**Hand-over after the visit to the plant operator**

The customer clears and inspects disused process halls where people may no longer go. The halls were built for people, with doors, ladders of valves and floor-level drains, so they want a walking humanoid robot with two five-fingered hands, steered by an operator at a distance.

- **Number and price:** 20 a year. Parts and labour should stay under 80,000 euro each.
- **Size:** no taller than 1,800 mm. It walks through doors 800 mm clear.
- **Mass:** at most 90 kg with battery, without load.
- **Work:** 3 kg in each hand over the whole reach, which is at least 700 mm from shoulder to palm. It picks things up from the floor. It turns to a panel at its side without moving its feet.
- **Ground:** hard floors that slope up to 10 degrees sideways. If nudged, it has to catch itself with a quick step.
- **Sight:** the operator must be able to judge distances.
- **Supply:** 48 V, to suit the chargers on site. One hour's work per charge. The crew changes the battery on site with hand tools.
- **Stopping:** emergency stop to ISO 13850, on the robot and at the operator. A stop must not make it fall over.
- **Handling:** the crew must be able to steady it from behind.
- **Air:** dry, 0 to 35 °C, some dust.
- **Other tools:** the customer's own tools will sometimes replace a hand. They have four M5 threads on a 31.5 mm circle and a 20 mm centring boss (the pattern of ISO 9409-1-31.5-4-M5).

We are a small builder of special machines. There is no money for large moulds or dies, and two fitters do all the assembly.

---

### What the joints must hold

I size at the brief's limit: 90 kg plus 6 kg of load. My working mass is 68 kg, but catalogue motors and reducers may bring it to about 78 kg.

Six axes a leg let the foot be placed and tilted freely. Seven an arm let the elbow move aside while the hand stays put. With one at the waist and two at the neck, that makes 29.

| Axis and case | Needed, N m | Rated / peak |
|---|---|---|
| Hip roll, on one leg | 82 kg × 9.81 × 0.175 m = 141; 122 at 78 kg | 140 / 204 |
| Knee, on one leg, 150 mm ahead of the ankle | 91 × 9.81 × 0.15 = 134; about 95 as a walking mean (÷ √2) | 96 / 270 |
| Hip pitch, bent 60° | 48 × 9.81 × 0.35 × 0.87 / 2 = 72 | 96 / 270 |
| Ankle pitch, weight 70 mm ahead | 96 × 9.81 × 0.07 = 66 | 66 / 130 |
| Ankle roll, weight on the foot's edge | 96 × 9.81 × 0.053 = 50 | 26 / 51 |
| Shoulder, arm level | 3 × 9.81 × 0.78 + 6 × 9.81 × 0.35 = 44 | 43 / 90 |
| Wrist pitch | 3 × 9.81 × 0.31 + 2 for the hand = 11 | 13 / 25 |

Hip yaw and waist turn about axes that are upright when the robot stands, so they carry little weight. They get 77 / 200 N m.

### Choices weighed

| Question | Taken | Rejected, and why |
|---|---|---|
| Hip roll | strain wave gear, 100:1 | planetary, 36:1, with a motor of the same torque: 77 N m rated, where 122 to 141 are needed |
| Knee and hip pitch | planetary, 25:1, 600°/s | the hip roll's drive: 270°/s. A catching step that folds the knee 45° and back in 0.3 s needs 300°/s |
| Ankle | two drives in the calf, with rods | a drive on each axis: at 41 mm radius round a pivot 81 mm up, it would cut into the foot plate, whose top is at 47 mm. Pitch would have one motor, 54 N m |
| Cables across the waist | flat ribbons | a 9 mm cable: in the 28.1 mm gap it rolls on 9.6 mm, about one diameter |
| Covers | printed | moulds: 49 nylon designs at perhaps 8,000 euro each are 19,600 euro a robot over a year's output |

### One drive, five sizes

All 29 drives share one layout: a turned housing with a crossed roller bearing in front, then reducer, frameless motor, and a cap with its driver board. Diameters are 62, 82, 100 (two kinds) and 130 mm. Two board designs serve all five sizes, which helps the price.

Motor torque times ratio sets most ratings. The knee has 4.3 × 25 = 108 N m before losses. At the hip roll the reducer is the limit, at 140 N m.

A 3 mm rod runs through each hollow rotor and brings the output's angle to the board. No room is left for cables, so they run outside the drives.

### The ankle, worked from the calf

The drives lie across the shin, one above the other, with 65 mm cranks. Curved rods run to the heel, 56 mm behind the pivot. Equal motion pitches the foot and opposed motion rolls it, so both motors share each task.

At peak a rod square to its crank carries 107 / 0.065 = 1,650 N. With the toe fully lowered the cranks stand at 44° and 36° to their rods, and the forces rise to 1,650 / sin 44° = 2,400 N and 1,650 / sin 36° = 2,800 N. Each pitch bearing would then see (2,400 + 2,800 + 940) / 2 = 3.1 kN, against 2.6 kN static, so the controller keeps the two rods under 4,200 N together: (4,200 + 940) / 2 = 2.57 kN. That counts the standing weight only; a landing adds to it, so a lower limit or stronger bearings have to be worked out before release. The rods' spherical bearings sit against 12.5 mm shoulders, which let them tilt 23°; the ankle needs 19°.

### A waist that turns without pulling its cables

Four ribbons, each 1 mm thick, lie in a band on either side between a drum on the pelvis and a skirt on the torso. They turn back in a U that rolls as the waist turns 90° each way, so their length stays the same. The tightest rolls on (60.3 − 39.2) / 2 = 10.55 mm, over ten thicknesses.

Eight fused outlets feed the drives. Within a leg, an arm or the neck, power and data run in one cable from drive to drive.

### Hands that hold by friction

Each digit has a 0.5 N m worm gear motor. At the end of the first phalanx, five digits press with 5 × 0.5 / 0.044 = 57 N. Holding 29 N between pads and palm then needs a friction of 0.26, hence rubber on both. The hand sits on a bracket with the customer's hole pattern.

### Skeleton and skin at 20 a year

| Pieces | Material | Process and what it asks |
|---|---|---|
| Drive housings, hubs, caps | 7075-T6 | turned in two chuckings, then drilled; anodised |
| Angle brackets | 7075-T6 | milled from block; corners the cutter can reach |
| Shin, foot plate, pelvis, cranks, rods | 7075-T6 | milled from plate, mostly in two clampings |
| Torso side plates | 6061-T6 | laser cut, then drilled and tapped |
| Camera carrier, cross brace | 5052-H32 | laser cut; the carrier bent once |
| Ankle cross and pins | 42CrMo4 | milled; turned |
| Limb, torso and foot covers, palms, digits | PA12 | powder printed; limb walls 2 mm, torso split to fit the printer |
| Helmet, visor | resin | printed |
| Treads; pads | NBR | pressed in a simple mould; cut from sheet |

Motors, reducers, bearings, battery, computers, stereo camera and safety relay are bought.

### Stopping without falling

Brakes would add mass and length to the drives, so there are none. A button on the back and a radio stop each reach a safety relay on two channels. The robot crouches at once, and after 3 s two contactors in series cut the drives' power. A large driver without supply shorts its motor, so hips and knees only creep.

Creeping is not holding, and nothing holds the ankles, so the robot can still topple once the power is cut. Before release every leg drive must get a brake that a spring closes when the supply fails; its torque and mass have to be worked out, and so has its place, as the two hip pitch drives nearly touch back to back, and legs set wider apart would overload the hip roll at 90 kg.

### Putting it together and getting at it

1. Build each drive on the bench.
2. Join waist drive, torso frame and pelvis.
3. Add the legs from the hip down.
4. Fit battery rails, electronics, neck and torso shells, then the head.
5. Build the arms, and add them with their hands.
6. Test the stop circuit and zero the joints.

Cables are plugged in link by link on the way, before the covers that would hide their plugs go on.

The battery slides between two rails that also tie the side plates together. A hatch in the back with four screws, four more in the battery and one plug free it.

### Check against the brief

| Target | Verdict |
|---|---|
| 1,800 mm tall | met: 81 + 375 + 342 + 575 + 254 = 1,627 mm |
| 800 mm door | met standing: about 600 mm over the cable loops, forearms bent forward. Open for walking: a slow step with the feet at hip width carries the body up to 122 mm to each side, 600 + 2 × 122 = 844 mm, so a narrower step must be worked out. The controller holds straight arms 10° out to clear the hips |
| 90 kg | open: 68 to 78 kg by estimate without leg brakes, which leaves 90 − 78 = 12 kg for all twelve; to be weighed with them. At 90 kg the hip roll has no margin |
| 3 kg in each hand | within peak torque; at full stretch the shoulder is just over its rating (44 against 43 N m), so its pitch and roll drives must get the calf's 100:1 reducer, which fits their housing and is rated at 54 N m; holding time is then to be tested. So is grip on oily things |
| 700 mm reach | met: 779 mm |
| Floor pick-up | met by geometry: with the knee at its limit of 100°, the ankle at 30° and the hip at 120°, the shoulder, 20 mm behind the hip axis, is 81 + 325 + 117 + 294 + 15 = 832 mm up, and the fingertips reach 779 + 126 = 905 mm. Balance to be tested |
| Turning to the side | met: 90° each way; ribbon life to be tested |
| 10° side slope | not met yet for walking; on both feet the range is enough, as ankle roll is 15° each way. Standing still on one leg with level hips would take about 20° on one side. A slow step needs the same, so there the torso must lean over the standing foot; how far has to be worked out before it works on such floors. The ankle holds the weight on the foot's edge only at its peak torque, so balance there is to be tested |
| Catching step | to be tested |
| Judging distance | stereo camera, 65 mm base; to be tested |
| 48 V, one hour | 48 V met at the battery, but it charges to 13 × 4.2 = 54.6 V, and the buyer must still say whether the site's chargers give that; 48 × 20 = 960 Wh allows 960 W on average, to be tested |
| Battery change | met: eight screws |
| Emergency stop | two channels provided; the button's yellow background and the operator's transmitter aren't in the model yet; not met while the legs can give way without power; to be tested to ISO 13850, with the crouch |
| Steadying | handle on both side plates; to be load-tested |
| Dry, dusty air, 0 to 35 °C | the drives have lip seals; the torso's vents are open, so dust is to be tested, and so are the drives at 35 °C |
| Customer's tools | met: 31.5 mm circle, 20 mm bore |
| 80,000 euro | not costed: parts, and the two fitters' hours for 20 robots a year, are to be added up first; shared boards, a neck that reuses the wrist's bracket, and no large moulds serve it |

Known trade-offs: the controller stops the knee at 100°, though the covers leave room for 135° with the hip yaw at zero, and for 125° otherwise. Fully folded, the calf would lift the cable to the knee and bend it to about three diameters. That is too tight for a moving cable whose break would let the leg give way. The cable from hip roll to hip yaw bows into the calf's way too. The calf would reach them from about 110°, so the limit keeps it off both. Until the legs have brakes, one without power can creep past that limit, so both cables are then checked before the robot stands up again. The controller also keeps the summed drive currents under each fuse's curve (behind a leg's 35 A fuse, 28 A as a mean and 60 A for 0.1 s), and limits the ankle's motors with the toe down. The model below still has leg drives without brakes.

design.py (build123d, millimetres) builds the pieces and their assembly, and ends with product, the parts list, where each made piece names the folder of its shop programs. Its other words: bodies: what moves as one, the first standing still; joins: how the copies of a body hold; joints: a tree, each at 0 in the pose drawn; loops: pins that close a linkage; couples: gears, screws, belts and cables; cables: drawn only; order: each copy with the way it comes from, and how far; show: about six seconds of the product at work; yearly: how many are made in a year; spec: the ratings, loads, sizes and flows of such a product; drives: what moves each axis; tools: tool points with their payload; balances: it walks, flies, swims or balances; tolerances: datums, sizes and fits that matter, by piece. Part 1 of 5:

FILE: design.py
"""Walking humanoid with 29 main axes and two five-fingered hands. It faces +x; limbs are drawn for the left side."""
import functools
import math
from collections import defaultdict
from dataclasses import dataclass, replace

from build123d import *


# ---------------------------------------------------------------- skeleton
X, Y, Z = Vector(1, 0, 0), Vector(0, 1, 0), Vector(0, 0, 1)
LEFT, RIGHT = 1, -1
SIDES = {LEFT: "left", RIGHT: "right"}
THIGH, SHIN, ANKLE_Z = 342, 375, 81  # hip to knee, knee to ankle, ankle over the sole
HIP_FACE, ROLL_Y, LEG_Y = 107, 154, 122  # pitch output, roll axis and leg plane from the middle
ROLL_DROP, YAW_X = 105, 18  # roll axis under the hip, yaw axis ahead of it
ANKLE_DROP = 20  # roll pin under the pitch pin
WAIST_X, WAIST_Z = -20, 105  # waist output face from the hip axis; torso heights count from that axis too
SHOULDER_Z, NECK_Z = 458, 531
ARM_Y = 198
UPPER_ARM, FOREARM_SEAT = 265, 85  # shoulder to elbow, elbow to the wrist roll drive
WRIST_RISE, WRIST_SPAN, HAND_RISE = 44, 88, 52  # roll face to pitch axis, on to yaw axis, on to hand flange

HIP_POSE = {LEFT: 7, RIGHT: 31}
KNEE_POSE = {LEFT: 48, RIGHT: 43}
ANKLE_POSE = {LEFT: 26.5, RIGHT: 12}
ROLL_POSE, TILT_POSE, LIFT_POSE = -3.5, 3, 4
SHOULDER_POSE = {LEFT: -32, RIGHT: -28}
ELBOW_POSE = {LEFT: 87, RIGHT: 89}
WAIST_POSE, WRIST_POSE, FINGER_POSE, THUMB_POSE = -6, -35, 70, 30

# ---------------------------------------------------------------- screws and fits
HEAD_D = {2: 3.8, 2.5: 4.5, 3: 5.5, 4: 7, 5: 8.5, 6: 10, 8: 13}  # ISO 4762
KEY_AF = {2: 1.5, 2.5: 2, 3: 2.5, 4: 3, 5: 4, 6: 5, 8: 6}
BUTTON = {3: (5.7, 1.65, 2), 4: (7.6, 2.2, 2.5), 5: (9.5, 2.75, 3), 6: (10.5, 3.3, 4), 8: (14, 4.4, 5)}  # ISO 7380: head, height, key
CLEAR = {2: 2.4, 2.5: 2.9, 3: 3.4, 4: 4.5, 5: 5.5, 6: 6.6, 8: 9}
SINK_D = {3: 6.2, 4: 7.5, 5: 9.2, 6: 10.8, 8: 14}
PITCH = {2: 0.4, 2.5: 0.45, 3: 0.5, 4: 0.7, 5: 0.8, 6: 1, 8: 1.25}
ENGAGE = {2: 3.5, 2.5: 3.5, 3: 6, 4: 7.5, 5: 9, 6: 11, 8: 13}  # most that a screw enters its thread
TAPPED = {2: 4.5, 2.5: 5.2, 3: 8, 4: 10, 5: 12, 6: 14.5, 8: 17}  # depth of its blind hole
COVER_TAPPED = 7.5  # that of a cover screw with a bore or a window close behind it
LENGTHS = (4, 5, 6, 8, 10, 12, 14, 16, 20, 25, 30, 35, 40, 45, 50)
LEAD, EDGE = 0.5, 0.3  # lead-in chamfers: turned, milled
SLIP = 0.04  # a spigot is this much under its bore
SNUG = 0.01  # play of a bearing's ring that is clamped endwise: h5 shaft, H6 bore
NIP = 0.03  # its seat is this much shorter than the ring
PRESS = 0.01  # interference of an outer ring (M6); an inner ring has half of it (k5)
PIN_FIT = 0.02  # a pin is this tight where it is pressed in, and this free where it slides in
PIN_ZONE, BRIDGE_ZONE = 0.02, 0.03  # position tolerance of the holes where two or more pins slide in at once; in the long pelvis bridge
BOND = 0.06  # play of a bonded seat
WALL = 2  # printed covers


# ---------------------------------------------------------------- drives: output face on z = 0, body below, all
@dataclass(frozen=True)
class Port:
    """A drive's twin socket and its plugs, each with two power and two CAN contacts; sizes are width, height, length."""
    name: str
    socket: tuple
    nose: tuple
    body: tuple
    pitch: float  # between the two plugs


SMALL_PORT = Port("Small", (19, 7, 9), (6.8, 5.4, 5), (7.6, 7.6, 10.5), 10)  # 2 x 2 contacts at 2.5 mm
MEDIUM_PORT = Port("Medium", (31, 7, 9), (12.8, 4.4, 5.5), (14, 7.6, 10.5), 16)  # XT30 (2+2)
LARGE_PORT = Port("Large", (37, 9, 11), (14.4, 7, 7), (16, 8.6, 14), 19)  # XT60 with two signal pins
BLADE_FUSE, FUSE_ARM = (10.9, 3.8, 8.7), (13, 24)  # low-profile MINI; the arm of a plug that holds one: width, reach


@dataclass(frozen=True)
class Drive:
    name: str
    od: float  # housing
    length: float  # output face to the back of the cap
    bore: float  # takes the reducer
    ring: float  # thickness of the plate that it is mounted to
    front: tuple  # mounting screws: thread, circle
    rear: tuple  # cap screws and dowels: diameter, circle
    cap: float  # its height, and the depth of its screws' holes
    out: tuple  # output screws: thread, circle
    hub: tuple  # seal land, spigot, dowel
    seal: tuple  # lip seal: outside, width
    bearing: tuple  # crossed roller bearing: bore, outside, width, roller circle, roller
    clamp: float  # disc between that bearing and a flexspline
    gear: tuple  # fixed ring: width, pitch diameter, screw circle, screws
    slow: tuple  # flexspline or carrier: boss, bore, thread, screw circle, length ahead of the ring
    fast: tuple  # wave generator or sun: hub, its length behind the ring, shaft, depth of its flat
    motor: tuple  # stack, length over the windings, stator bore, rotor bore
    journal: tuple  # rotor bearing: bore, outside, width
    magnet: tuple  # rotor encoder ring: bore, outside, pole pairs of its outer track
    board: tuple  # driver: name, diameter, screw circle
    port: Port
    mouth: float  # of the socket, from the axis
    ratio: int
    rating: tuple  # N m continuous (motor x ratio x efficiency, or the reducer's limit), N m peak, degrees a second
    pins: tuple = None  # carry the torque from reducer to hub: diameter, length, depth in the hub
    dowels: tuple = ((0,), 0.1)  # in the output face: angles, play in the link
    screws: tuple = (30, 90, 150)  # angles of the cap's screws, to each side of the socket
    gap_pad: tuple = None  # leads the heat of the driver's switches to a rib of the cap: width, length
    variant: str = ""  # names a second reducer for the same housing
    like: object = None  # the drive whose cap, output bearing and seal it shares

    base = property(lambda d: d.like or d)
    reducer = property(lambda d: f"Reducer {d.name}{d.variant}")
    planetary = property(lambda d: d.ratio > 0)
    large = property(lambda d: d.board[0] == "Large")
    cooled = property(lambda d: d.gap_pad is not None)
    stage = property(lambda d: math.isqrt(d.ratio))  # ratio of each of the two planetary stages
    sun = property(lambda d: d.gear[1] // (d.stage - 1))  # module 1: pitch diameters are numbers of teeth
    planet = property(lambda d: (d.gear[1] - d.sun) // 2)
    stator = property(lambda d: d.bore + 2 * SLEEVE_T)
    reader = property(lambda d: d.magnet[2] * POLE / math.pi - TRACK_GAP / 2)  # the rotor's sensor lies between the two tracks
    z_front = property(lambda d: -d.ring - 1)
    z_seal = property(lambda d: -1.2 - d.seal[1])
    z_clamp = property(lambda d: d.z_front + PROUD - NIP)
    z_bearing = property(lambda d: d.z_front + PROUD - d.bearing[2])
    z_cover = property(lambda d: -17 if d.large else d.z_bearing - 3)
    z_slow = property(lambda d: d.z_bearing - d.clamp)
    z_gear = property(lambda d: d.z_slow - d.slow[4])
    z_plate = property(lambda d: d.z_gear - d.gear[0])
    z_deck = property(lambda d: d.z_slow - DECK_T)
    z_planets = property(lambda d: d.z_deck - GEAR_GAP - round(0.54 * (d.z_deck - d.z_plate)))
    z_spider = property(lambda d: d.z_planets - GEAR_GAP - SPIDER_T)
    z_journal = property(lambda d: d.z_plate - d.fast[1] - CIRCLIP_ROOM - d.journal[2])
    z_circlip = property(lambda d: d.z_journal + d.journal[2] + CIRCLIP_PLAY)
    z_stack = property(lambda d: d.z_plate - MOTOR_GAP - (d.motor[1] + d.motor[0]) / 2)
    z_winding = property(lambda d: d.z_plate - MOTOR_GAP - d.motor[1])
    z_cap = property(lambda d: d.cap - d.length)
    z_board = property(lambda d: CAP_FLOOR + BOARD_ROOM + BOARD_T - d.length)
    z_magnet = property(lambda d: d.z_board + 2.3)
    z_tracks = property(lambda d: d.z_board + CHIP_H + READ_GAP)


BOLTS = 6  # screws on a bolt circle
PROUD = 1.5  # the output bearing stands out of the housing and centres it in its plate
SPIGOT_H, PLATE_T, MOTOR_GAP, AIR_GAP, SPLINE_TAPPED = 3, 2.5, 6.5, 0.6, 10
SLEEVE_T, STATOR_KEY = 0.5, (3, 6, 1.5)  # a stator's sleeve stops on a shoulder; its set screw: thread, length, depth in the stator
DECK_T, SPIDER_T, GEAR_GAP, PLANET_PIN = 8, 2, 0.3, 10  # output carrier, first carrier, end play, pin
CAP_FLOOR, BOARD_ROOM, CAP_BOSS, CAP_BOSS_H, CAP_DOWEL_L = 2.4, 5, 32, 1.5, 10
BOARD_T, ROD_D, ROD_SEAT, MAGNET_H, ROD_FIT = 1.6, 3, 10, 2, 3.03
POLE, TRACK_GAP, CHIP_H, READ_GAP = 1.28, 3.6, 0.9, 0.4  # nonius ring and its sensor, to the sizes of the iC-MU
LEADS = {"Small": (2.15, -19.4, 9, 20.2, 3), "Large": (2.9, -33.4, 15.5, 34.7, 3.6)}  # a driver's supply holes; place of its phases' sockets, and of the supply
CONTACTS = {"Small phase": (1.5, 2.4, 5), "Large phase": (3, 4.8, 5.6), "Thermistor": (0.8, 1.6, 4.6)}  # spring sockets: the stator's pin, the board's hole, length
CONTACT_LIP, CONTACT_NIP, CONTACT_LEAF, SOLDER_GAP = 0.3, 0.1, 0.15, 0.1  # their flange; how far the pin spreads each finger, and its thickness; play in the board
BUS_PADS, HEAT_PADS, LAMP_PADS, SPREAD = (18.6, -9.2), (-9.5, -18.5), (-9.5, 18.7), {"Small": 1, "Large": 1.72}  # the large board is the small one spread out
HEAT_PITCH = 3.6  # between the pins of the winding's thermistor
SWITCH_X, SWITCH_H, GAP_PAD_T = -15, 1, (1, 0.8)  # the bridge's row on the small board; thickness of the pad on a row, free and squeezed
LIGHT_D, LIGHT_R = 4, 11
LAMP_JACK = (2.4, 4.5, 3.5)  # MMCX: nose, length of the socket, cube of the angled plug
COVERED = ("shoulder roll", "arm yaw", "wrist roll", "crank")  # these drives show their state by a lamp in their cover
HUB_POCKET, DRUM_HOLES = (3.5, 14), (10, 58.5, 15)  # lighten large hubs: wall, depth; and the largest rotor: diameter, circle, number
GEAR_PIN = (6, 12)  # ring gear's dowels: diameter, length
CIRCLIPS = {10: (9.6, 1.8, 3.3, 2.4, 1.5), 15: (14.3, 2.2, 3.6, 3.3, 1.7)}  # DIN 471: groove, width of the back, lugs, gap, plier holes
CIRCLIP_T, CIRCLIP_PLAY, CIRCLIP_ROOM = (1, 1.1), 0.02, 2.5  # widths of ring and groove; end play; journal ahead of the bearing
GEAR_PIN_ANGLES, HUB_PIN_ANGLES, CAP_DOWEL_ANGLES, COVER_ANGLES = (30, 150, 270), (90, 210, 330), (105, 255), (60, 120, 240, 300)
S = Drive("S", od=62, length=75, bore=50, ring=6, front=(3, 51), rear=(3, 56), cap=10, out=(3, 19), hub=(32, 10, 2), seal=(38, 3), bearing=(25, 41, 8, 32.7, 3), clamp=1.9,
          gear=(6, 35.56, 44, 6), slow=(23, 11, 4, 17, 18.5), fast=(14.6, 2, 6, 0.5), motor=(8, 16, 35, 26), journal=(10, 19, 7), magnet=(16, 30, 32), board=("Small", 48, 40),
          port=SMALL_PORT, mouth=33, ratio=-80, rating=(13, 25, 340))
M = Drive("M", od=82, length=87, bore=70, ring=8, front=(4, 72), rear=(3, 76), cap=10, out=(5, 32), hub=(50, 20, 4), seal=(58, 4), bearing=(40, 65, 10, 52, 3.8), clamp=1.9,
          gear=(7.5, 50.8, 62, 12), slow=(32, 16, 5, 24, 21.3), fast=(20.9, 2.7, 9, 0.5), motor=(10, 20, 51, 40), journal=(10, 19, 7), magnet=(16, 30, 32), board=("Small", 48, 40),
          port=MEDIUM_PORT, mouth=41, ratio=-80, rating=(43, 90, 290), pins=(4, 10, 4), dowels=((120, 240), PIN_FIT), gap_pad=(3.3, 26))
L = Drive("L", od=100, length=97, bore=85, ring=9, front=(5, 88), rear=(4, 92.5), cap=12, out=(6, 40), hub=(62, 25, 4), seal=(72, 4), bearing=(50, 80, 13, 64.3, 4.9), clamp=0,
          gear=(20, 70, 78, 6), slow=(60, 20, 5, 32, 3), fast=(20, 1, 9, 1), motor=(23, 34, 63, 51), journal=(15, 24, 7), magnet=(41, 56, 64), board=("Large", 82, 72),
          port=LARGE_PORT, mouth=54, ratio=36, rating=(77, 200, 570), pins=(5, 10, 5), screws=(30, 60, 90, 120, 150), gap_pad=(8, 46))
XL = Drive("XL", od=130, length=104, bore=115, ring=9, front=(5, 114), rear=(4, 122.5), cap=12, out=(6, 60), hub=(82, 40, 4), seal=(92, 4), bearing=(70, 100, 13, 84.2, 4.9), clamp=0,
           gear=(23, 96, 107, 6), slow=(80, 30, 5, 50, 3), fast=(20, 1, 12, 1.5), motor=(25, 38, 87, 72), journal=(15, 24, 7), magnet=(41, 56, 64), board=("Large", 82, 72),
           port=LARGE_PORT, mouth=60, ratio=25, rating=(96, 270, 600), pins=(5, 10, 5), gap_pad=L.gap_pad)
# Hip roll holds 122 N m while the laden robot stands on one leg, so it has a strain wave gear
H = replace(L, name="H", like=L, length=113, clamp=5, gear=(10, 63.5, 77, 18), slow=(40, 20, 6, 30, 24), fast=(26, 2, 12, 1.5), ratio=-100, rating=(140, 204, 270), pins=(5, 14, 5))
CALF = replace(M, variant="100", ratio=-100, rating=(54, 107, 240))


# ---------------------------------------------------------------- angle brackets: foot on z = 0, upright across x, all
@dataclass(frozen=True)
class Bracket:
    foot: tuple  # what the foot is bolted to ("output", "cap" or "plain") and that drive
    radius: float
    thick: float
    upright: tuple  # what the upright is bolted to ("output" or "housing") and that drive
    centre: tuple  # of the upright's inner face
    gusset: float = 0
    back: float = 0  # a flat on the foot, so that the cutter reaches the corner
    root: tuple = None  # where the upright meets the foot, if not over its whole width
    extra: float = 0  # the upright is this much thicker than its drive asks
    pad: tuple = None  # stiffens the upright's root from outside: thickness, height
    keel: tuple = None  # a rib under the upright's drive, so that the foot doesn't pry on its screws: from and to in y, start in x
    clock: float = 0  # the upright's drive is turned so far

    wall = property(lambda b: b.upright[1].ring + b.extra)
    span = property(lambda b: b.root or (-b.radius, b.radius))


HIP_BRACKET = Bracket(("output", XL), 42, 14, ("output", H), (YAW_X + 55, ROLL_DROP, ROLL_Y - HIP_FACE), root=(-26, 62), extra=8)
ROLL_GRIP = 10  # under the heads of its six screws to the roll drive
THIGH_BRACKET = Bracket(("cap", L), 50, 8.5, ("housing", H), (45, ROLL_Y - LEG_Y, 61), back=46.5, pad=(3, 32), keel=(-9, 9, -25))
YAW_SEAT = ROLL_DROP + THIGH_BRACKET.centre[2]
YAW_FACE = YAW_SEAT + L.length
KNEE_BRACKET = Bracket(("output", L), 36, 7, ("housing", XL), (36, YAW_X, THIGH - YAW_FACE), gusset=22, clock=20)  # its plugs draw out behind the yaw drive
KNEE_FACE = KNEE_BRACKET.centre[0] + XL.ring + 1
FRAME_Y, FRAME_T = 50, 7.94  # outer face and thickness of the torso's side plates
SHOULDER_FACE = FRAME_Y + M.length
SHOULDER_BRACKET = Bracket(("output", M), 26, 7, ("output", M), (46, 0, ARM_Y - SHOULDER_FACE))
ARM_BRACKET = Bracket(("cap", M), 41, 7, ("housing", M), (37, 0, 50))
ARM_FACE = ARM_BRACKET.centre[2] + M.length
ELBOW_BRACKET = Bracket(("output", M), 28, 8, ("housing", M), (31, 0, UPPER_ARM - ARM_FACE), gusset=26)
FOREARM_BRACKET = Bracket(("cap", S), 31, 7, ("output", M), (40, 0, FOREARM_SEAT))
WRIST_BRACKET = Bracket(("output", S), 25, 8, ("housing", S), (28, 0, WRIST_RISE), pad=(2.5, 15))
WRIST_FACE = WRIST_BRACKET.centre[0] + S.ring + 1
WRIST_LINK = Bracket(("output", S), 20, 6, ("housing", S), (28, WRIST_SPAN, -WRIST_FACE), root=(57, 100))
HAND_BRACKET = Bracket(("plain", None), 23, 6, ("output", S), (WRIST_FACE, 0, HAND_RISE))
HEAD_BRACKET = Bracket(("plain", None), 24, 6, ("output", S), (WRIST_FACE, 26, 81))
HAND_FLANGE = (5, 31.5, 20)  # ISO 9409-1-31.5-4-M5: thread, circle, pilot

# ---------------------------------------------------------------- pelvis, from the hip axis
BRIDGE_X, BRIDGE_Z, BRIDGE_BOSS = 58, (66, 80), 66
# The hip and leg cables cross the waist as two bands on edge. Each lies on the pelvis's drum, turns back in a U, and lies against the torso's skirt: the U rolls
# between the two as in a clock spring, and the length stays the same. A band is four flat high-flex ribbons, one inside the other and bonded together only at the ties:
# plus and minus of a hip and of a leg. Beyond the ties, where nothing moves, they are slit into their cores, which go on unbroken in the cables' jackets. All
RIBBONS, RIBBON_T, POLE_CORES, SIGNAL_CORES = 4, 1, 16, 4  # a ribbon is one row of 0.25 mm2 cores in FEP: the upper ones make a pole of 4 mm2, the lower ones are for signals
BUNDLES, SERIAL_D = (4.7, 2, 4.7), 2.4  # the cores laced together: plus, CAN pair, minus; the inertial unit's line
DRUM_R, SKIRT_R, DRUM_FLOOR = 35.7, 63.8, 1.5
BAND_T, BAND_Z, BAND_H = RIBBONS * RIBBON_T, 83.2, (POLE_CORES + SIGNAL_CORES) * RIBBON_T  # thickness, lower edge, height
BAND_R = (DRUM_R + BAND_T / 2, SKIRT_R - BAND_T / 2)  # its middle on drum and skirt
POLE_Z, SIGNAL_Z = BAND_Z + BAND_H - POLE_CORES * RIBBON_T / 2, BAND_Z + SIGNAL_CORES * RIBBON_T / 2
BAND_BEND, BAND_START, BAND_WRAP = 8, 20, 92  # least radius of the slit cores; it is level and tied so far past its slot's middle; degrees from there to the inmost U, facing ahead
BAND_STAGGER = 1.5  # degrees from each ribbon's U to the next, which rolls a little faster
HIP_LAYER, LEG_LAYER = 0, 2  # the plus ribbon of each, counted from the walls
JACKET_Z, JACKET_RUNS, SERIAL_RUN = 126, (-3.5, 6), -10  # the jackets end at this height over the base, so far past the slot's middle
TIE_W, TIE_T, TIE_WALL = 3.6, 1, 1.3  # cable tie, and the wall that it goes round
SKIRT_SCREW_R, SKIRT_SCREW_ANGLES = 71, (0, 120, 240)
BRIDGE_SCREWS, BRIDGE_DOWELS = (-30, -10, 10, 30), (-41, 41)
FRAME_DOWEL = (6, 16)  # carries the torque between two links
DOWEL_SEAT = FRAME_DOWEL[0] - PIN_FIT
TIE_X, TIE_Z, TIE_SCREWS = 16, (-76, -66), (-8, 8)
HIP_PLATE_Y = HIP_FACE - 1 - XL.ring
HIP_PLATE = [(0, 0, 65), (42, 74, 6), (-42, 74, 6), (0, 0, 65), (-10, -69, 8), (10, -69, 8)]
PELVIS_OUTLINE = [(4, -9, 71), (49, 58, 26), (-49, 58, 26), (-6, -9, 71)]
PELVIS_SCREW_Y, PELVIS_SEAM = 60, (-8, 1.5, 0.6)  # a groove across the rear cover: place, width, depth
CLIP = (8.8, 8, 14)  # grips a leg's cable on the hip drive: bore, width, screw to bore
LEG_CABLE = (52, 40, -60)  # a leg's cable leaves the cover in the middle of the hip's range
HIP_LOOP = {LEFT: ((59, 29, -139), (36, 15, -215)), RIGHT: ((20, -23, -138), (32, -10, -207))}  # and hangs in a loop for all of that range

# ---------------------------------------------------------------- leg; rows are (z, x0, x1, y0, y1, fullness), outlines are (x, z, radius)
HIP_ROWS = [(1, -66, 76, -66, 100, 2.4), (25, -65, 77, -64, 108, 2.6), (50, -58, 74, -50, 112, 2.6), (72, -47, 67, -22, 112, 2.6), (88, -32, 56, 14, 108, 2.5), (97, -10, 36, 52, 98, 2.2)]
HIP_COVER_SCREWS = ((42, -12), (42, 12))
THIGH_ROWS = [(-262, -40, 74, -54, 54, 2.1), (-235, -42, 79, -56, 57, 2.3), (-195, -50, 81, -57, 63, 2.5), (-160, -59, 79, -56, 73, 3), (-135, -64, 76, -46, 79, 3.2), (-108, -62, 70, -20, 80, 3.2)]
KNEE_ROWS = [(5, -50, 69, -75, 58, 4), (30, -44, 76, -75, 58, 3.4), (55, -37, 74, -75, 56, 2.8), (78, -36, 73, -75, 54, 2.3)]
KNEE_FOLD, KNEE_LIMIT = 135, 100  # the thigh shell has room for the first; the second keeps the calf off the cables
KNEE_R, KNEE_X, KNEE_COVER_Y, KNEE_EDGE = 74, -3, (-45, 66), 12
CALF_X, CALF_Z, CALF_R, CALF_HALF = -19, (-131, -216), 44, 22  # the two ankle drives in the shin
CALF_WAY, CALF_WAY_D = (CALF_X - 31, sum(CALF_Z) / 2), 17  # passes the cable between them, with its plug
SHIN_HALF, FORK_GAP, FORK_TOP, FORK_BLEND = 15, 26, 22, 10
SHIN_OUTLINE = [(2, -SHIN, 18), (-260, -165, 330), (63, -60, 6), (0, 0, -78.5), (CALF_X, CALF_Z[0], CALF_R), (CALF_X, CALF_Z[1], CALF_R), (-100, -318, -81)]
SHIN_WINDOWS = [[(19, -337, 9), (-250, -190, 298), (36, -111, 4.5), (-147, -188, -181), (68, -315, 60)], [(-11, -293, 4.5), (2, -268, 4.5), (-22, -270, 4.5)]]
SHIN_POCKETS, SHIN_WEB = [[(-4, -336, 4.5), (-5, -312, 4.5)], [(58, -190, 6), (56, -128, 8)], [(48, -262, 4.5), (57, -208, 6)]], 6
YOKE_SCREWS, YOKE_DOWELS, YOKE_T = ((31, -88), (58, -106), (58, -70)), ((62, -88), (42, -100), (42, -76)), 10
CRANK, CRANK_T, ROD_Y = 65, 11, 34
HEEL_EYE = (-56, 22)  # from the ankle pivot
ROD_T, ROD_DEPTH, ROD_EYE, ROD_POCKET, ROD_EDGE = 9, 16, 29, (7, 2.5), 0.6
LONG_ROD = (248, (140, -63), 190, ((25, 80), (97, 160), (177, 241)))  # eye to eye, knee of its centre line, radius there, pockets along it
SHORT_ROD = (168, (90, -14), 300, ((25, 77), (94, 145)))
BALL, RACE_W = (10, 22, 12, 18), 7  # spherical bearing GEG 10 to ISO 12240-1: bore, outside, ball width, ball; its race
BALL_WASHER = (6.4, 12, 1.6)  # ISO 7089
ROD_BORE = BALL[1] - 2 * PRESS  # bored to N6
SPACER_D, PIN_HEAD = 12.5, (15, 1.5)  # a shoulder of this size bears on the ball and lets its race tilt 23 degrees, where the ankle needs 19; head of a crank pin
ANKLE_RANGE = {"pitch": (-20, 30), "roll": (-15, 15)}
ANKLE_BEARING, ANKLE_FLANGE = (12, 24, 6), (26.5, 1.5)  # F6901
ANKLE_SEAT = ANKLE_BEARING[1] - PRESS
CROSS_BORE, COLLAR_D = 13.5, 15.5  # the cross's pins are stepped
THRUST, THRUST_PLAY, RING_FLOAT = (16, 24, 1.5), 0.05, 0.15  # washers take the rods' pull along the roll pin, whose bearings float
CROSS_HALF, BLOCK_T, BLOCK_SCREW_Y, POST_HALF, POST_SCREW_Y = 28, 9, 20.5, 20, 12

# ---------------------------------------------------------------- foot, from the heel and the floor
FOOT_L, FOOT_W, FOOT_R, ANKLE_X = 300, 106, 40, 137
TREAD_T, SOLE_T, FOOT_PLATE_T, FOOT_WALL, FOOT_BLEND = 4, 37, 10, 3.5, 4
NOTCH = (96, 148, 8)
FOOT_SEAM, FOOT_SCREWS = 92, (41, 71, 108, 183, 258)
FOOT_TOP = [(-4, 66), (25, 77), (60, 84), (110, 88), (150, 83), (190, 69), (225, 63), (265, 60), (304, 57)]
FOOT_CREASE = [(0, 62), (85, 62), (135, 55), (195, 49), (300, 49)]
INSET, NAIL_NOTCH = (225, 62.9, 24, 30, 6), (3, 8)  # x, z, length, width, slope; length and width of the notch in its front edge
HEEL_NOTCH = (8, 12)  # in the heel cover behind the post: length, width
TREAD_PITCH = 14

# ---------------------------------------------------------------- torso, from the waist axis
TORSO_ROWS = [(117, -80, 88, -88, 88, 2.5), (136, -99, 106, -99, 99, 2.8), (169, -113, 119, -107, 107, 3.1), (230, -118, 123, -115, 115, 3.4), (310, -121, 127, -125, 125, 3.5),
              (398, -124, 132, -133, 133, 3.5), (430, -130, 120, -134, 134, 3.4), (456, -134, 107, -132, 132, 3.2), (480, -124, 92, -125, 125, 3), (497, -99, 80, -113, 113, 2.8),
              (512, -80, 62, -94, 94, 2.6), (523, -60, 44, -68, 68, 2.5)]
CHEST_SEAM, SIDE_SEAM, SEAM = 400, -28, 0.4  # the shell is split to fit the printer
VENTS = [(70, 427), (51, 385), (51, 343), (28, 357), (28, 339), (7, 352), (7, 334), (7, 316), (28, 375)]
CABLE_SLOT, CABLE_SLOT_Y = [(-20, 0, 8), (20, 0, 8)], 62  # the legs' cables pass the base here
BASE_R, BASE_SCREWS, COLLAR_SCREWS = 80, (-54, -38, 38, 54), (-20, 10)
FRAME_Z = (WAIST_Z + 1 + L.ring, NECK_Z - 1 - S.ring)
FRAME_X = 98
FRAME_WINDOWS = [(-45, 45, 296, 406), (-48, 48, 218, 284), (-88, -60, 296, 373), (60, 88, 296, 373), (-88, -60, 241, 284), (60, 88, 241, 284), (-78, -40, 164, 203), (40, 78, 164, 203),
                 (-85, -56, 404, 446), (56, 84, 404, 430)]
ARM_CABLE, NECK_CABLE, THROAT_CABLES = (-117, 86, 440), (-110, -32, 481), ((51, -26, 508), (70, -8, 494), (70, 32, 494))  # where cables leave the shell
GROMMET, NAPE_GROMMET = (12, 8, 16, 2), (17, 8, 21, 2)  # hole, which passes the cable's plug; bore; flange and its thickness
SHELL_SCREWS = {"lower": (215, 365), "upper": (418,), "middle": (236, 344)}  # heights; the middle ones hold the hatch behind and the brace in front
BATTERY, BATTERY_Z, BATTERY_PLAY, BATTERY_LUG = (186, 80, 174), 214, 1, 3  # depth, width, height; underside; play in its rails; its flange
BATTERY_PANEL, BATTERY_PLUG, BATTERY_GRIP = 362, 322, 280  # heights of its on button and charging socket, its plug and its handle
RAIL_T, RAIL_LIP, RAIL_W, RAIL_BARS, RAIL_BAR = 7, 2, 7, (-92, -40, 70), 12  # the two ladder frames that it slides between
RAIL_Z = (BATTERY_Z - RAIL_T / 2, BATTERY_Z + BATTERY[2] + BATTERY_PLAY + RAIL_T / 2)
HATCH_HALF, HATCH_Z, HATCH_EAR, HATCH_RIB = 41, 203, 7.5, (36, 39, -106)  # its two ribs: from, to, inner edge
BRACE_T, BRACE_W = 1.9, 10
UNITS = {"Vision computer": (100, 104, 48), "Motion computer": (100, 64, 30), "Contactor": (40, 42, 42), "Converter": (48, 36, 24), "Radio": (100, 40, 22),
         "Brake resistor": (48, 21, 16), "Safety relay": (100, 72, 22)}  # length, width, height
MOUNTS = [("Vision computer", LEFT, 0, 345, X), ("Motion computer", LEFT, 0, 250, X), ("Contactor", RIGHT, -36, 290, X), ("Contactor", RIGHT, 30, 290, X),
          ("Converter", RIGHT, 79, 261, Z), ("Radio", RIGHT, 0, 238, X), ("Brake resistor", RIGHT, -84, 261, Z)]  # on the side plates: side, x, z, the way it lies
POWER_BOARD = (128, 88, 358, 8)  # length, width, height of its middle, stand-off
BRANCHES, BRANCH_PITCH = ("waist", "right leg", "right hip", "left leg", "left hip", "right arm", "left arm", "neck"), 12.5  # fused outlets along the board
TERMINALS = {"battery plus": (-56.5, 10), "battery minus": (-56.5, 27), "to contactors": (-56.5, -7), "from contactors": (56.5, -7)}  # M5, for ring lugs
TERMINAL_PIN, TERMINAL_PITCH, LUG_H = 1.85, 4.435, 8  # to the sizes of the REDCUBE THR; the cable's middle over the board
PORTS = {name: (BRANCH_PITCH * (k - 3.5), -26) for k, name in enumerate(BRANCHES)} | TERMINALS | {"converter": (53, 12), "converter fuse": (-20, 20.5), "brake": (-24, 33), "bus": (38, 38)}
XT60_HOLES, XT30_HOLES, FUSE_PEG = [(4.5, 0, -3.6), (4.5, 0, 3.6)], [(2.7, 0, -2.5), (2.7, 0, 2.5)], (2.4, 0, 19)  # diameter, place from the port
PORT_HOLES = {name: [*(XT30_HOLES if name.endswith(("arm", "neck")) else XT60_HOLES), FUSE_PEG] for name in BRANCHES} | {
    name: [(TERMINAL_PIN, u * TERMINAL_PITCH, v * TERMINAL_PITCH) for u in (-1, 0, 1) for v in (-1, 0, 1)] for name in TERMINALS} | {
    "converter fuse": [(FUSE_PEG[0], 0, 0)], "brake": [(3, 3, -6.2), (3, 3, 6.2)]}  # Mega-Fit
IMU, IMU_X = (26, 16, 10), 49
HANDLE = [(-305, 557, 11), (-262, 396, -114), (-141, 459, 13), (-54, 456, 9), (-48, 498, 8), (-112, 527, -40)]
HANDLE_T, HANDLE_SCREWS, HANDLE_GRIP = 8, ((-89, 458), (-54, 456), (-48, 498), (-76, 479)), [(22, -FRAME_Y, FRAME_Y)]
STOP_AT = (-110, 468)  # stop button between the handle's arms

# ---------------------------------------------------------------- head, from the neck's pitch axis
HELMET_ROWS = [(36, -66, 68, -46, 46, 2.4), (55, -82, 72, -56, 56, 2.4), (76, -96, 72, -65, 65, 2.4), (111, -118, 64, -75, 75, 2.4), (154, -128, 57, -78, 78, 2.4), (190, -121, 52, -74, 74, 2.3),
               (211, -108, 51, -66, 66, 2.2), (232, -87, 35, -51, 51, 2.1), (246, -64, 13, -32, 32, 2), (252, -45, -6, -16, 16, 2), (254, -30, -21, -4, 4, 2)]
NECK_OUTLINE, NECK_COVER_Y = [(2, 1, 38), (-33, -22, 12), (-33, -50, 12), (28, -50, 12)], (-46, 33)
FLOOR_Z, FLOOR_T, HEAD_CABLE = 69, 2.5, (-30, -33)
HELMET_UNDER = [(-140, FLOOR_Z), (-20, FLOOR_Z), (4, 66), (52, 43), (66, 46), (80, 58)]
VISOR = [(90, 194), (26, 194), (22, 186), (26, 150), (46, 100), (90, 100)]
EAR, EAR_D, EAR_BORE, EAR_Y = (-35, 124), 86, 62, 72
DOME_SCREWS = [(x, way * y) for x, y in ((-81, 22), (-26, 54)) for way in (1, -1)]
HELMET_SCREWS = [(x, y) for x in (-41, -11) for y in (-6, 24)]
CAMERA = (10, 172, 25, 90, 25)  # back face, height, depth, width, tallness
LENSES, LENS_D, HOOD_FLARE = (-32.5, 0, 32.5), 11, 27  # stereo pair and depth projector, each behind an open hood
CARRIER_T, CARRIER_W, CARRIER_SCREWS, CAMERA_SCREW_Y = 1.9, 56, ((-26, -14), (-26, 14)), 22.5

# ---------------------------------------------------------------- arm
ARM_ROWS = [(-136, -47, 45, -45, 45, 2.1), (-100, -48, 47, -45, 45, 2.2), (-60, -49, 50, -46, 46, 2.8), (-42, -50, 49, -45, 45, 3.2), (-28, -50, 48, -39, 39, 3.4),
            (-2, -48, 42, -36, 36, 3.4)]
ELBOW_ROWS = [(2, -54, 38, -48, 36, 3.2), (30, -61, 38, -48, 43, 4), (68, -57, 32, -45, 44, 4), (98, -52, 40, -45, 45, 3.4), (127, -47, 45, -45, 45, 2.8)]
ELBOW_POINT = (-8, 0, -3)  # the cover stands out behind the axis
ELBOW_CAP, ELBOW_CAP_SCREWS = (52, 13, 10), (-23.5, 37)  # radius, height, edge; its screws along the forearm
FOREARM_ROWS = [(-159, -35, 35, -35, 35, 2), (-135, -37, 39, -37, 39, 2.2), (-105, -39, 39, -37, 48, 2.6), (-88, -37, 36, -36, 52, 3.2), (-76, -35, 34, -35, 52, 3.6)]
ARM_LIGHTS, FOREARM_LIGHT = ((-25, -13), (8, -126)), (-22, -96)

# ---------------------------------------------------------------- hand, from its flange
BASE_ROWS = [(-93, -62, 74, -38, 52, 4), (-50, -62, 71, -38, 50, 4), (-14, -52, 58, -34, 42, 3.4), (0, -42, 46, -28, 34, 3)]
PALM_SCREWS = ((-52, -18), (59, -22), (-44, 37), (56, 37))
PALM_Z, PALM_HALF, PALM_Y = (-196, -96), 47, (-28, 0)
KNUCKLE = (-14, -210)
DIGITS = {"index": 34.5, "middle": 11.5, "ring": -11.5, "little": -34.5}
THUMB_AT = (34.5, -58, -114)
BACK_ROWS = [(-216, -36, 36, -20, 2, 3), (-212, -47, 47, -26, 7, 3.6), (-198, -55, 55, -32, 11, 5), (-155, -57, 57, -34, 14, 5), (-97, -54, 54, -32, 12, 5)]
BACK_SCREWS, BACK_SEAM = ((-23, -160), (23, -160)), (-168, 1, 0.6)  # a groove across the hand's back: place, width, depth
PHALANX, TIP, FINGER_R, GEARBOX = 44, 42, 9, (-26, 9, 18, 12)  # gearbox: back, front, height, width
LINK_ROOT, LINK_END, LINK_T = (-5, 5), (-5, -5), 1.52
LINK = math.dist(LINK_ROOT, (PHALANX + LINK_END[0], LINK_END[1]))
LEVER, LEVER_T, LEVER_PIN = [(0, 0, 6), (24, 0, 4)], 3.04, 22  # steel hub of a digit
MOTOR_SCREW_X = -21
TIP_OUTLINE = [(19, 0, FINGER_R - 0.5), (TIP - 7, 0, 7)]
FINGER_PAD, PALM_PAD, PALM_PAD_Z = (15, 8, 1.5), (80, 44, 1.5), BACK_SCREWS[0][1]  # rubber: the digits' 57 N then hold the payload by friction
HAND_DRIVER, HAND_DRIVER_AT, DRIVER_BOSS = (64, 28, 50), (6, 22), 9
HAND_CABLE = (68.5, 9, -46)


# ================================================================ features
CUT, KEEP = Mode.SUBTRACT, Mode.INTERSECT
FAR = 700


def frame(origin, z, x=None):
    """A place whose z axis points along z."""
    return Plane(origin, x_dir=x, z_dir=z).location


def polar(radius, degrees):
    return radius * math.cos(math.radians(degrees)), radius * math.sin(math.radians(degrees))


def circle_of(diameter, z=0, down=False, count=BOLTS):
    """The places of a bolt circle."""
    return [Pos(*polar(diameter / 2, (k + 0.5) * 360 / count), z) * Rot(180 * down, 0, 0) for k in range(count)]


def radial(radius, z, angles):
    return [frame((*polar(radius, a), z), (*polar(1, a), 0), Z) for a in angles]


def across(points, y):
    return [frame((x, y, z), Y * math.copysign(1, y)) for x, z in points]


def on(place, places):
    return [place * p for p in places]


def outline(nodes, grow=0):
    """The face inside a belt laid anticlockwise round circles (u, v, radius); a negative radius is a hollow, none a corner."""
    nodes = [(n[0], n[1], (n[2] if len(n) > 2 else 0) + grow) for n in nodes]
    runs = []
    for (u0, v0, r0), (u1, v1, r1) in zip(nodes, nodes[1:] + nodes[:1]):
        way = math.atan2(v1 - v0, u1 - u0) - math.asin((r1 - r0) / math.hypot(u1 - u0, v1 - v0))
        out = Vector(math.sin(way), -math.cos(way))
        runs.append((Vector(u0, v0) + out * r0, Vector(u1, v1) + out * r1))
    edges = []
    for (a, b), (c, _) in zip(runs, runs[1:] + runs[:1]):
        edges.append(Edge.make_line(a, b))
        if (c - b).length > 1e-6:
            edges.append(Edge.make_tangent_arc(b, b - a, c))
    return Face(Wire(edges))


def box_of(u0, u1, v0, v1, r=0):
    return [(u0 + r, v0 + r, r), (u1 - r, v0 + r, r), (u1 - r, v1 - r, r), (u0 + r, v1 - r, r)]


def slab(shape, axis, a, b, mode=Mode.ADD, grow=0):
    """Extrudes an outline or a sketch from a to b along "x", "y" or "z"."""
    face = outline(shape, grow) if isinstance(shape, list) else shape
    plane, way = {"x": (Plane.YZ.offset(a), X), "y": (Plane.XZ.offset(-a), Y), "z": (Plane.XY.offset(a), Z)}[axis]
    return extrude(face.moved(plane.location), amount=abs(b - a), dir=way * math.copysign(1, b - a), mode=mode)


def post(places, diameter, z0, z1, mode=Mode.ADD):
    """A cylinder from z0 to z1 at each place."""
    with Locations(*[p * Pos(0, 0, (z0 + z1) / 2) for p in (places if isinstance(places, list) else [places])]):
        Cylinder(diameter / 2, abs(z1 - z0), mode=mode)


def holes(places, diameter, depth):
    post(places, diameter, -depth, 0, CUT)


def tapped(places, thread):
    holes(places, thread, TAPPED[thread])


def sunk(places, thread, depth, sink=None):
    """Clearance holes with counterbores for cap screws."""
    holes(places, CLEAR[thread], depth)
    holes(places, SINK_D[thread], sink or thread + 0.2)


def turned(profile, mode=Mode.ADD, at=Pos()):
    """Revolves a half section (radius, z) about z."""
    with BuildSketch(Plane.XZ) as section:
        Polygon(*profile, align=None)
    revolve(section.sketch.moved(at).faces(), axis=Axis.Z.located(at), mode=mode)


def lead_in(place, diameter):
    """Chamfers the mouth of a bore that opens along the place's z."""
    turned([(0, -2 * EDGE), (diameter / 2 - EDGE, -2 * EDGE), (diameter / 2 + EDGE, 0), (0, 0)], CUT, place)


def downward(z):
    return frame((0, 0, z), -Z, X)


def tube(bore, outside, z0, z1):
    return [(bore / 2, z0), (outside / 2, z0), (outside / 2, z1), (bore / 2, z1)]


def eased(bore, outside, z0, z1, c=0.3):
    """The section of a ring with broken edges."""
    a, b = bore / 2, outside / 2
    return [(a + c, z0), (b - c, z0), (b, z0 + c), (b, z1 - c), (b - c, z1), (a + c, z1), (a, z1 - c), (a, z0 + c)]


def flatted(diameter, flat):
    """The section of a shaft with one flat."""
    with BuildSketch() as section:
        Circle(diameter / 2)
        with Locations((diameter - flat, 0)):
            Rectangle(diameter, diameter, mode=CUT)
    return section.sketch


def handed(part, side):
    return part if side == LEFT else mirror(part, Plane.XZ)


def even(rows, count=22):
    """Rows at even steps, on curves that pass through the given ones without overshooting."""
    steps = [math.hypot(b[0] - a[0], max(abs(v - u) for u, v in zip(a[1:5], b[1:5]))) for a, b in zip(rows, rows[1:])]
    rates = [[(v - u) / h for u, v in zip(a, b)] for a, b, h in zip(rows, rows[1:], steps)]
    slopes = [rates[0], *([2 * p * q / (p + q) if p * q > 0 else 0 for p, q in zip(a, b)] for a, b in zip(rates, rates[1:])), rates[-1]]
    out = []
    for i in range(count):
        s, k = i * sum(steps) / (count - 1), 0
        while k < len(steps) - 1 and s > steps[k]:
            s, k = s - steps[k], k + 1
        t, h = s / steps[k], steps[k]
        out.append([(1 + 2 * t) * (1 - t) ** 2 * a + t * (1 - t) ** 2 * h * p + t * t * (3 - 2 * t) * b + t * t * (t - 1) * h * q
                    for a, b, p, q in zip(rows[k], rows[k + 1], slopes[k], slopes[k + 1])])
    return out


def lofted(rows, wall=0, shut=False, count=14):
    """A smooth body through rows. With wall, the room inside it, which runs out at the foot and, unless shut, at the top."""
    rays = [polar(1, 20 + k * 11.25) for k in range(32)]
    grid = [[Vector((x0 + x1 + u * (x1 - x0) / f) / 2, (y0 + y1 + v * (y1 - y0) / f) / 2, z) for u, v in rays for f in [(abs(u) ** n + abs(v) ** n) ** (1 / n)]]
            for z, x0, x1, y0, y1, n in even(rows, count)]

    def inward(i, k):
        out = (grid[i][(k + 1) % 32] - grid[i][k - 1]).cross(grid[min(i + 1, count - 1)][k] - grid[max(i - 1, 0)][k]).normalized()
        level = Vector(out.X, out.Y)
        if 0 < i < count - 1 or not wall:
            return grid[i][k] - out * wall
        if i and shut:
            return grid[i][k] - (level / (1 + out.Z) + Z) * wall
        return grid[i][k] - level * wall / level.length ** 2 + Z * (0.3 if i else -0.3)

    return Solid.make_loft([Wire([Edge.make_spline([inward(i, k) for k in range(32)], periodic=True, parameters=list(range(33)))]) for i in range(count)])


def flank(rows, x, z):
    """How far a lofted body reaches in +y at x and z."""
    _, x0, x1, y0, y1, n = min(even(rows, 200), key=lambda row: abs(row[0] - z))
    return (y0 + y1 + (y1 - y0) * (1 - abs((2 * x - x0 - x1) / (x1 - x0)) ** n) ** (1 / n)) / 2


def meet(a, ra, b, rb):
    """Where a circle about a meets one about b, on the left of the way from a to b."""
    gap = math.dist(a, b)
    way = heading(a, b) + math.degrees(math.acos((ra * ra + gap * gap - rb * rb) / (2 * ra * gap)))
    return a[0] + polar(ra, way)[0], a[1] + polar(ra, way)[1]


def heading(a, b):
    return math.degrees(math.atan2(b[1] - a[1], b[0] - a[0]))


# ================================================================ standard parts
def hex_socket(across, top, depth):
    slab([polar(across / math.sqrt(3), 60 * k) for k in range(6)], "z", top - depth, top, CUT)


def make_cap_screw(thread, length):
    with BuildPart() as screw:
        post(Pos(), thread, -length, 0)
        post(Pos(), HEAD_D[thread], 0, thread)
        hex_socket(KEY_AF[thread], thread, 0.55 * thread)
    return screw.part

def make_button_screw(thread, length):
    head, high, key = BUTTON[thread]
    with BuildPart() as screw:
        turned([(0, -length), (thread / 2, -length), (thread / 2, 0), (head / 2, 0), (head / 2, 0.2 * high), (0.4 * head, 0.65 * high), (0.23 * head, high), (0, high)])
        hex_socket(key, high, 0.6 * high)
    return screw.part


def make_tapping_screw(length):
    with BuildPart() as screw:
        turned([(0, -length), (0.3, -length), (1.45, 2.3 - length), (1.45, 0), (2.75, 0), (2.75, 1.4), (1.8, 2.4), (0, 2.4)])
        for u, v in ((1.4, 0.3), (0.3, 1.4)):
            slab(box_of(-u, u, -v, v), "z", 1.1, 2.4, CUT)
    return screw.part


def make_pin(diameter, length):
    with BuildPart() as pin:
        post(Pos(), diameter, 0, length)
    return pin.part


def make_dowel(diameter, length):
    with BuildPart() as dowel:
        post(Pos(), diameter, 0, length)
        chamfer(dowel.edges().filter_by(GeomType.CIRCLE), EDGE)
    return dowel.part


def make_pull_dowel():
    with BuildPart() as dowel:
        add(make_dowel(*GEAR_PIN))
        holes(Pos(0, 0, GEAR_PIN[1]), 4, 6)
    return dowel.part


def make_set_screw(thread, length):
    with BuildPart() as screw:
        post(Pos(), thread, -length, 0)
        hex_socket(thread / 2, 0, 2)
    return screw.part


def make_headed_pin(diameter, length):
    with BuildPart() as pin:
        turned([(0, -length), (diameter / 2, -length), (diameter / 2, 0), (0.9 * diameter, 0), (0.8 * diameter, 0.7), (0.4 * diameter, 1.2), (0, 1.2)])
    return pin.part


def make_sleeve(bore, outside, z0, z1):
    with BuildPart() as sleeve:
        turned(eased(bore, outside, z0, z1, 0.2))
    return sleeve.part


def make_grommet(size):
    """Slit, so that it goes round a cable that has both its plugs."""
    hole, bore, flange, lip = size
    with BuildPart() as grommet:
        post([Pos(), Pos(0, 0, -WALL - lip)], flange, 0, lip)
        fillet(grommet.edges(), 0.4 * lip)
        post(Pos(), hole, -WALL, 0)
        post(Pos(), bore, -WALL - lip, lip, CUT)
        slab(box_of(0, flange, -0.1, 0.1), "z", -WALL - lip, lip, CUT)
    return grommet.part


def make_ball_ring(size, outer):
    bore, outside, width = size
    split = bore + 0.32 * (outside - bore)
    return make_sleeve(split + 0.2, outside, 0, width) if outer else make_sleeve(bore, split, 0, width)


# ================================================================ drive pieces, many drawn where they lie in their drive
def housing_profile(d):
    r, seat, bore, motor, c = d.od / 2, (d.bearing[1] + SNUG) / 2, d.bore / 2, d.stator / 2, LEAD
    throat, shoulder = d.bearing[3] / 2 + 2.5, d.z_stack + d.motor[0]
    return [(seat + c, d.z_front), (r - c, d.z_front), (r, d.z_front - c), (r, d.z_cap + c), (r - c, d.z_cap), (motor + EDGE, d.z_cap), (motor, d.z_cap + EDGE), (motor, shoulder), (bore, shoulder),
            (bore, d.z_gear), (throat, d.z_gear), (throat, d.z_bearing), (seat, d.z_bearing), (seat, d.z_front - c)]


def housing_waists(d):
    """Between its two screw flanges a housing is turned down to a thin wall, and further round a flexspline: diameter, from, to."""
    if d is S:
        return [(d.od - 3, d.z_cap + d.cap + 2, d.z_cover - 3.5)]
    wall, top = d.bore + (5 if d.large else 4), d.z_gear - 12 if d.planetary else min(d.z_cover, d.z_bearing) - 3.5
    return [(wall, d.z_cap + d.cap + 2, top)] + [(d.gear[2] + 7, d.z_gear + 3, top)] * (not d.planetary)


def cover_seats(d, angles=COVER_ANGLES):
    """Tapped holes in a housing's side that carry covers."""
    return radial(d.od / 2, d.z_cover, angles)


def ring_screws(d, z):
    return circle_of(d.gear[2], z, True, d.gear[3])


def gear_pins(d):
    return radial(d.od / 2, d.z_gear - 7, GEAR_PIN_ANGLES)


def cap_dowels(d, z):
    """Centre the cap and let it on one way only. In a drive that is mounted by its cap they run on into the link, and carry the torque."""
    return [Pos(*polar(d.rear[1] / 2, angle), z) for angle in CAP_DOWEL_ANGLES]


def cap_screws(d, z):
    return [Pos(*polar(d.rear[1] / 2, way * angle)) * downward(z) for way in (1, -1) for angle in d.screws]


def stator_key(d, radius):
    return radial(radius, d.z_stack + 2.2, [180])[0]


def make_housing(d):
    with BuildPart() as housing:
        turned(housing_profile(d))
        for waist, z0, z1 in housing_waists(d):
            turned(tube(waist, d.od, z0, z1), CUT)
        tapped(circle_of(d.front[1], d.z_front), d.front[0])
        holes(cap_screws(d, d.z_cap), d.rear[0], d.cap)
        post(cap_dowels(d, d.z_cap), d.rear[0] - PRESS, 0, CAP_DOWEL_L / 2 + 1, CUT)
        holes(stator_key(d, d.od / 2), STATOR_KEY[0], (d.od - d.bore) / 2 + 1)
        holes(cover_seats(d), 3, COVER_TAPPED)
        if d.planetary:
            holes(gear_pins(d), GEAR_PIN[0] - PIN_FIT, GEAR_PIN[1])
        else:
            holes(ring_screws(d, d.z_gear), 3, SPLINE_TAPPED)
    return housing.part


def hub_profile(d):
    land, spigot, journal, pilot, c = d.hub[0] / 2, (d.hub[1] - SLIP) / 2, (d.bearing[0] - SNUG) / 2, (d.slow[1] - SLIP) / 2, LEAD
    shoulder, back, end = d.z_clamp, d.z_bearing, d.z_slow - 2.5
    return [(0, SPIGOT_H), (spigot - c, SPIGOT_H), (spigot, SPIGOT_H - c), (spigot, 0), (land - c, 0), (land, -c), (land, shoulder), (journal, shoulder),
            (journal, back + c), (journal - c, back), (pilot, back), (pilot, end + c), (pilot - c, end), (0, end)]


def output_dowels(d):
    return [Pos(*polar((d.out[1] + d.hub[0]) / 4, angle)) for angle in d.dowels[0]]


def make_hub(d):
    with BuildPart() as hub:
        turned(hub_profile(d))
        if d.large:
            holes(Pos(0, 0, SPIGOT_H), d.hub[1] - 2 * HUB_POCKET[0], HUB_POCKET[1])
        tapped(circle_of(d.out[1]), d.out[0])
        holes(output_dowels(d), d.hub[2], d.hub[2] + 1.5)
        tapped(slow_screws(d, d.z_bearing), d.slow[2])
        if d.pins:
            post(hub_pins(d, d.z_bearing), d.pins[0] - PRESS, 0, d.pins[2] + 0.6, CUT)
        holes(frame((0, 0, d.z_slow - 2.5), -Z), ROD_FIT, ROD_SEAT)
    return hub.part


def slow_screws(d, z):
    return on(Rot(0, 0, 180 / BOLTS), circle_of(d.slow[3], z, down=True))


def hub_pins(d, z):
    """Dowels that carry a drive's torque from its reducer to its hub."""
    return [Pos(*polar(d.slow[3] / 2, angle), z) for angle in HUB_PIN_ANGLES]


def slow_holes(d, top, depth):
    post(slow_screws(d, top), CLEAR[d.slow[2]], 0, depth, CUT)
    if d.pins:
        holes(hub_pins(d, top), d.pins[0] + PIN_FIT, depth)


def clamp_disc_profile(d):
    return tube(d.slow[1] + 0.3, d.hub[0] - 1, 0, d.clamp)


def make_clamp_disc(d):
    """Clamps the output bearing's inner ring between hub and flexspline."""
    with BuildPart() as disc:
        turned(clamp_disc_profile(d))
        slow_holes(d, d.clamp, d.clamp)
    return disc.part


def bearing_plate_profile(d):
    r, seat, mouth, top, c = (d.bore - SLIP) / 2, (d.journal[1] + PIN_FIT) / 2, max(d.fast[0], d.journal[1]) / 2 + 1, d.z_plate, 0.3
    start, end, boss = d.z_journal + d.journal[2], d.z_journal - 1, min(mouth + 2.5, d.motor[3] / 2 - AIR_GAP)
    return [(mouth, top), (r - c, top), (r, top - c), (r, top - PLATE_T), (boss, top - PLATE_T), (boss, end), (seat - 1.2, end), (seat - 1.2, d.z_journal),
            (seat, d.z_journal), (seat, start - c), (seat + c, start), (mouth, start)]


def make_bearing_plate(d):
    with BuildPart() as plate:
        turned(bearing_plate_profile(d))
        holes(ring_screws(d, d.z_plate - PLATE_T), CLEAR[3], PLATE_T)
    return plate.part


def rotor_shaft_profile(d):
    stub, journal, drum, rim, c = (d.fast[2] - SLIP) / 2, (d.journal[0] + PRESS / 2) / 2, (d.motor[3] - BOND) / 2, (d.magnet[0] - SLIP) / 2, EDGE
    tip, step, web, end = d.z_spider - GEAR_GAP if d.planetary else d.z_gear - 1, d.z_plate - d.fast[1], d.z_journal - 2, d.z_tracks
    return [(1.7, tip), (stub - c, tip), (stub, tip - c), (stub, step), (journal - c, step), (journal, step - c), (journal, d.z_journal), (journal + 1.2, d.z_journal), (journal + 1.2, web),
            (drum - c, web), (drum, web - c), (drum, d.z_stack), (drum + 1.5, d.z_stack), (drum + 1.5, d.z_stack - 2), (rim + 3, d.z_stack - 2), (rim + 3, end + MAGNET_H), (rim, end + MAGNET_H),
            (rim, end + c), (rim - c, end), (rim - 1.2, end), (rim - 1.2, web - 3), (1.7, web - 3)]


def circlip_groove(d):
    """Diameter, from, to. The bearing's inner ring lies between the shaft's shoulder and the circlip."""
    top = d.z_circlip + CIRCLIP_T[0]
    return CIRCLIPS[d.journal[0]][0], top - CIRCLIP_T[1], top


def make_circlip(shaft):
    groove, back, lug, gap, hole = CIRCLIPS[shaft]
    with BuildPart() as clip:
        post(Pos(-0.2 * back, 0), groove + 1.6 * back, 0, CIRCLIP_T[0])
        slab(box_of(0, shaft, -gap / 2 - 2 * hole, gap / 2 + 2 * hole), "z", 0, CIRCLIP_T[0])
        turned(tube(groove, groove + 2 * lug, 0, CIRCLIP_T[0]), KEEP)
        slab(box_of(0, shaft, -gap / 2, gap / 2), "z", 0, CIRCLIP_T[0], CUT)
        post([Pos(groove / 2 + 0.4 * lug, way * (gap / 2 + hole)) for way in (1, -1)], hole, 0, CIRCLIP_T[0], CUT)
    return clip.part


def make_rotor_shaft(d):
    groove, *walls = circlip_groove(d)
    with BuildPart() as shaft:
        turned(rotor_shaft_profile(d))
        turned(tube(groove, d.journal[1], *walls), CUT)
        slab(box_of(d.fast[2] / 2 - d.fast[3], 20, -20, 20), "z", d.z_plate, 0, CUT)  # the flat drives the reducer
        if d is XL:
            post(circle_of(DRUM_HOLES[1], count=DRUM_HOLES[2]), DRUM_HOLES[0], d.z_stack - 2, d.z_journal, CUT)
    return shaft.part


def cap_profile(d):
    r, boss, back, c = d.od / 2, (CAP_BOSS - SLIP) / 2, -d.length, LEAD
    return [(0, d.z_cap), (r - c, d.z_cap), (r, d.z_cap - c), (r, back + 0.2), (r - 0.2, back), (boss, back), (boss, back - CAP_BOSS_H + c), (boss - c, back - CAP_BOSS_H), (0, back - CAP_BOSS_H)]


def board_screws(d, z):
    return [Pos(0, way * d.board[2] / 2, z) for way in (1, -1)]


def pad_place(d):
    """Top of the rib that takes the heat of a driver's switches."""
    return Pos(SWITCH_X * SPREAD[d.board[0]], 0, d.z_board - BOARD_T - SWITCH_H - GAP_PAD_T[1])
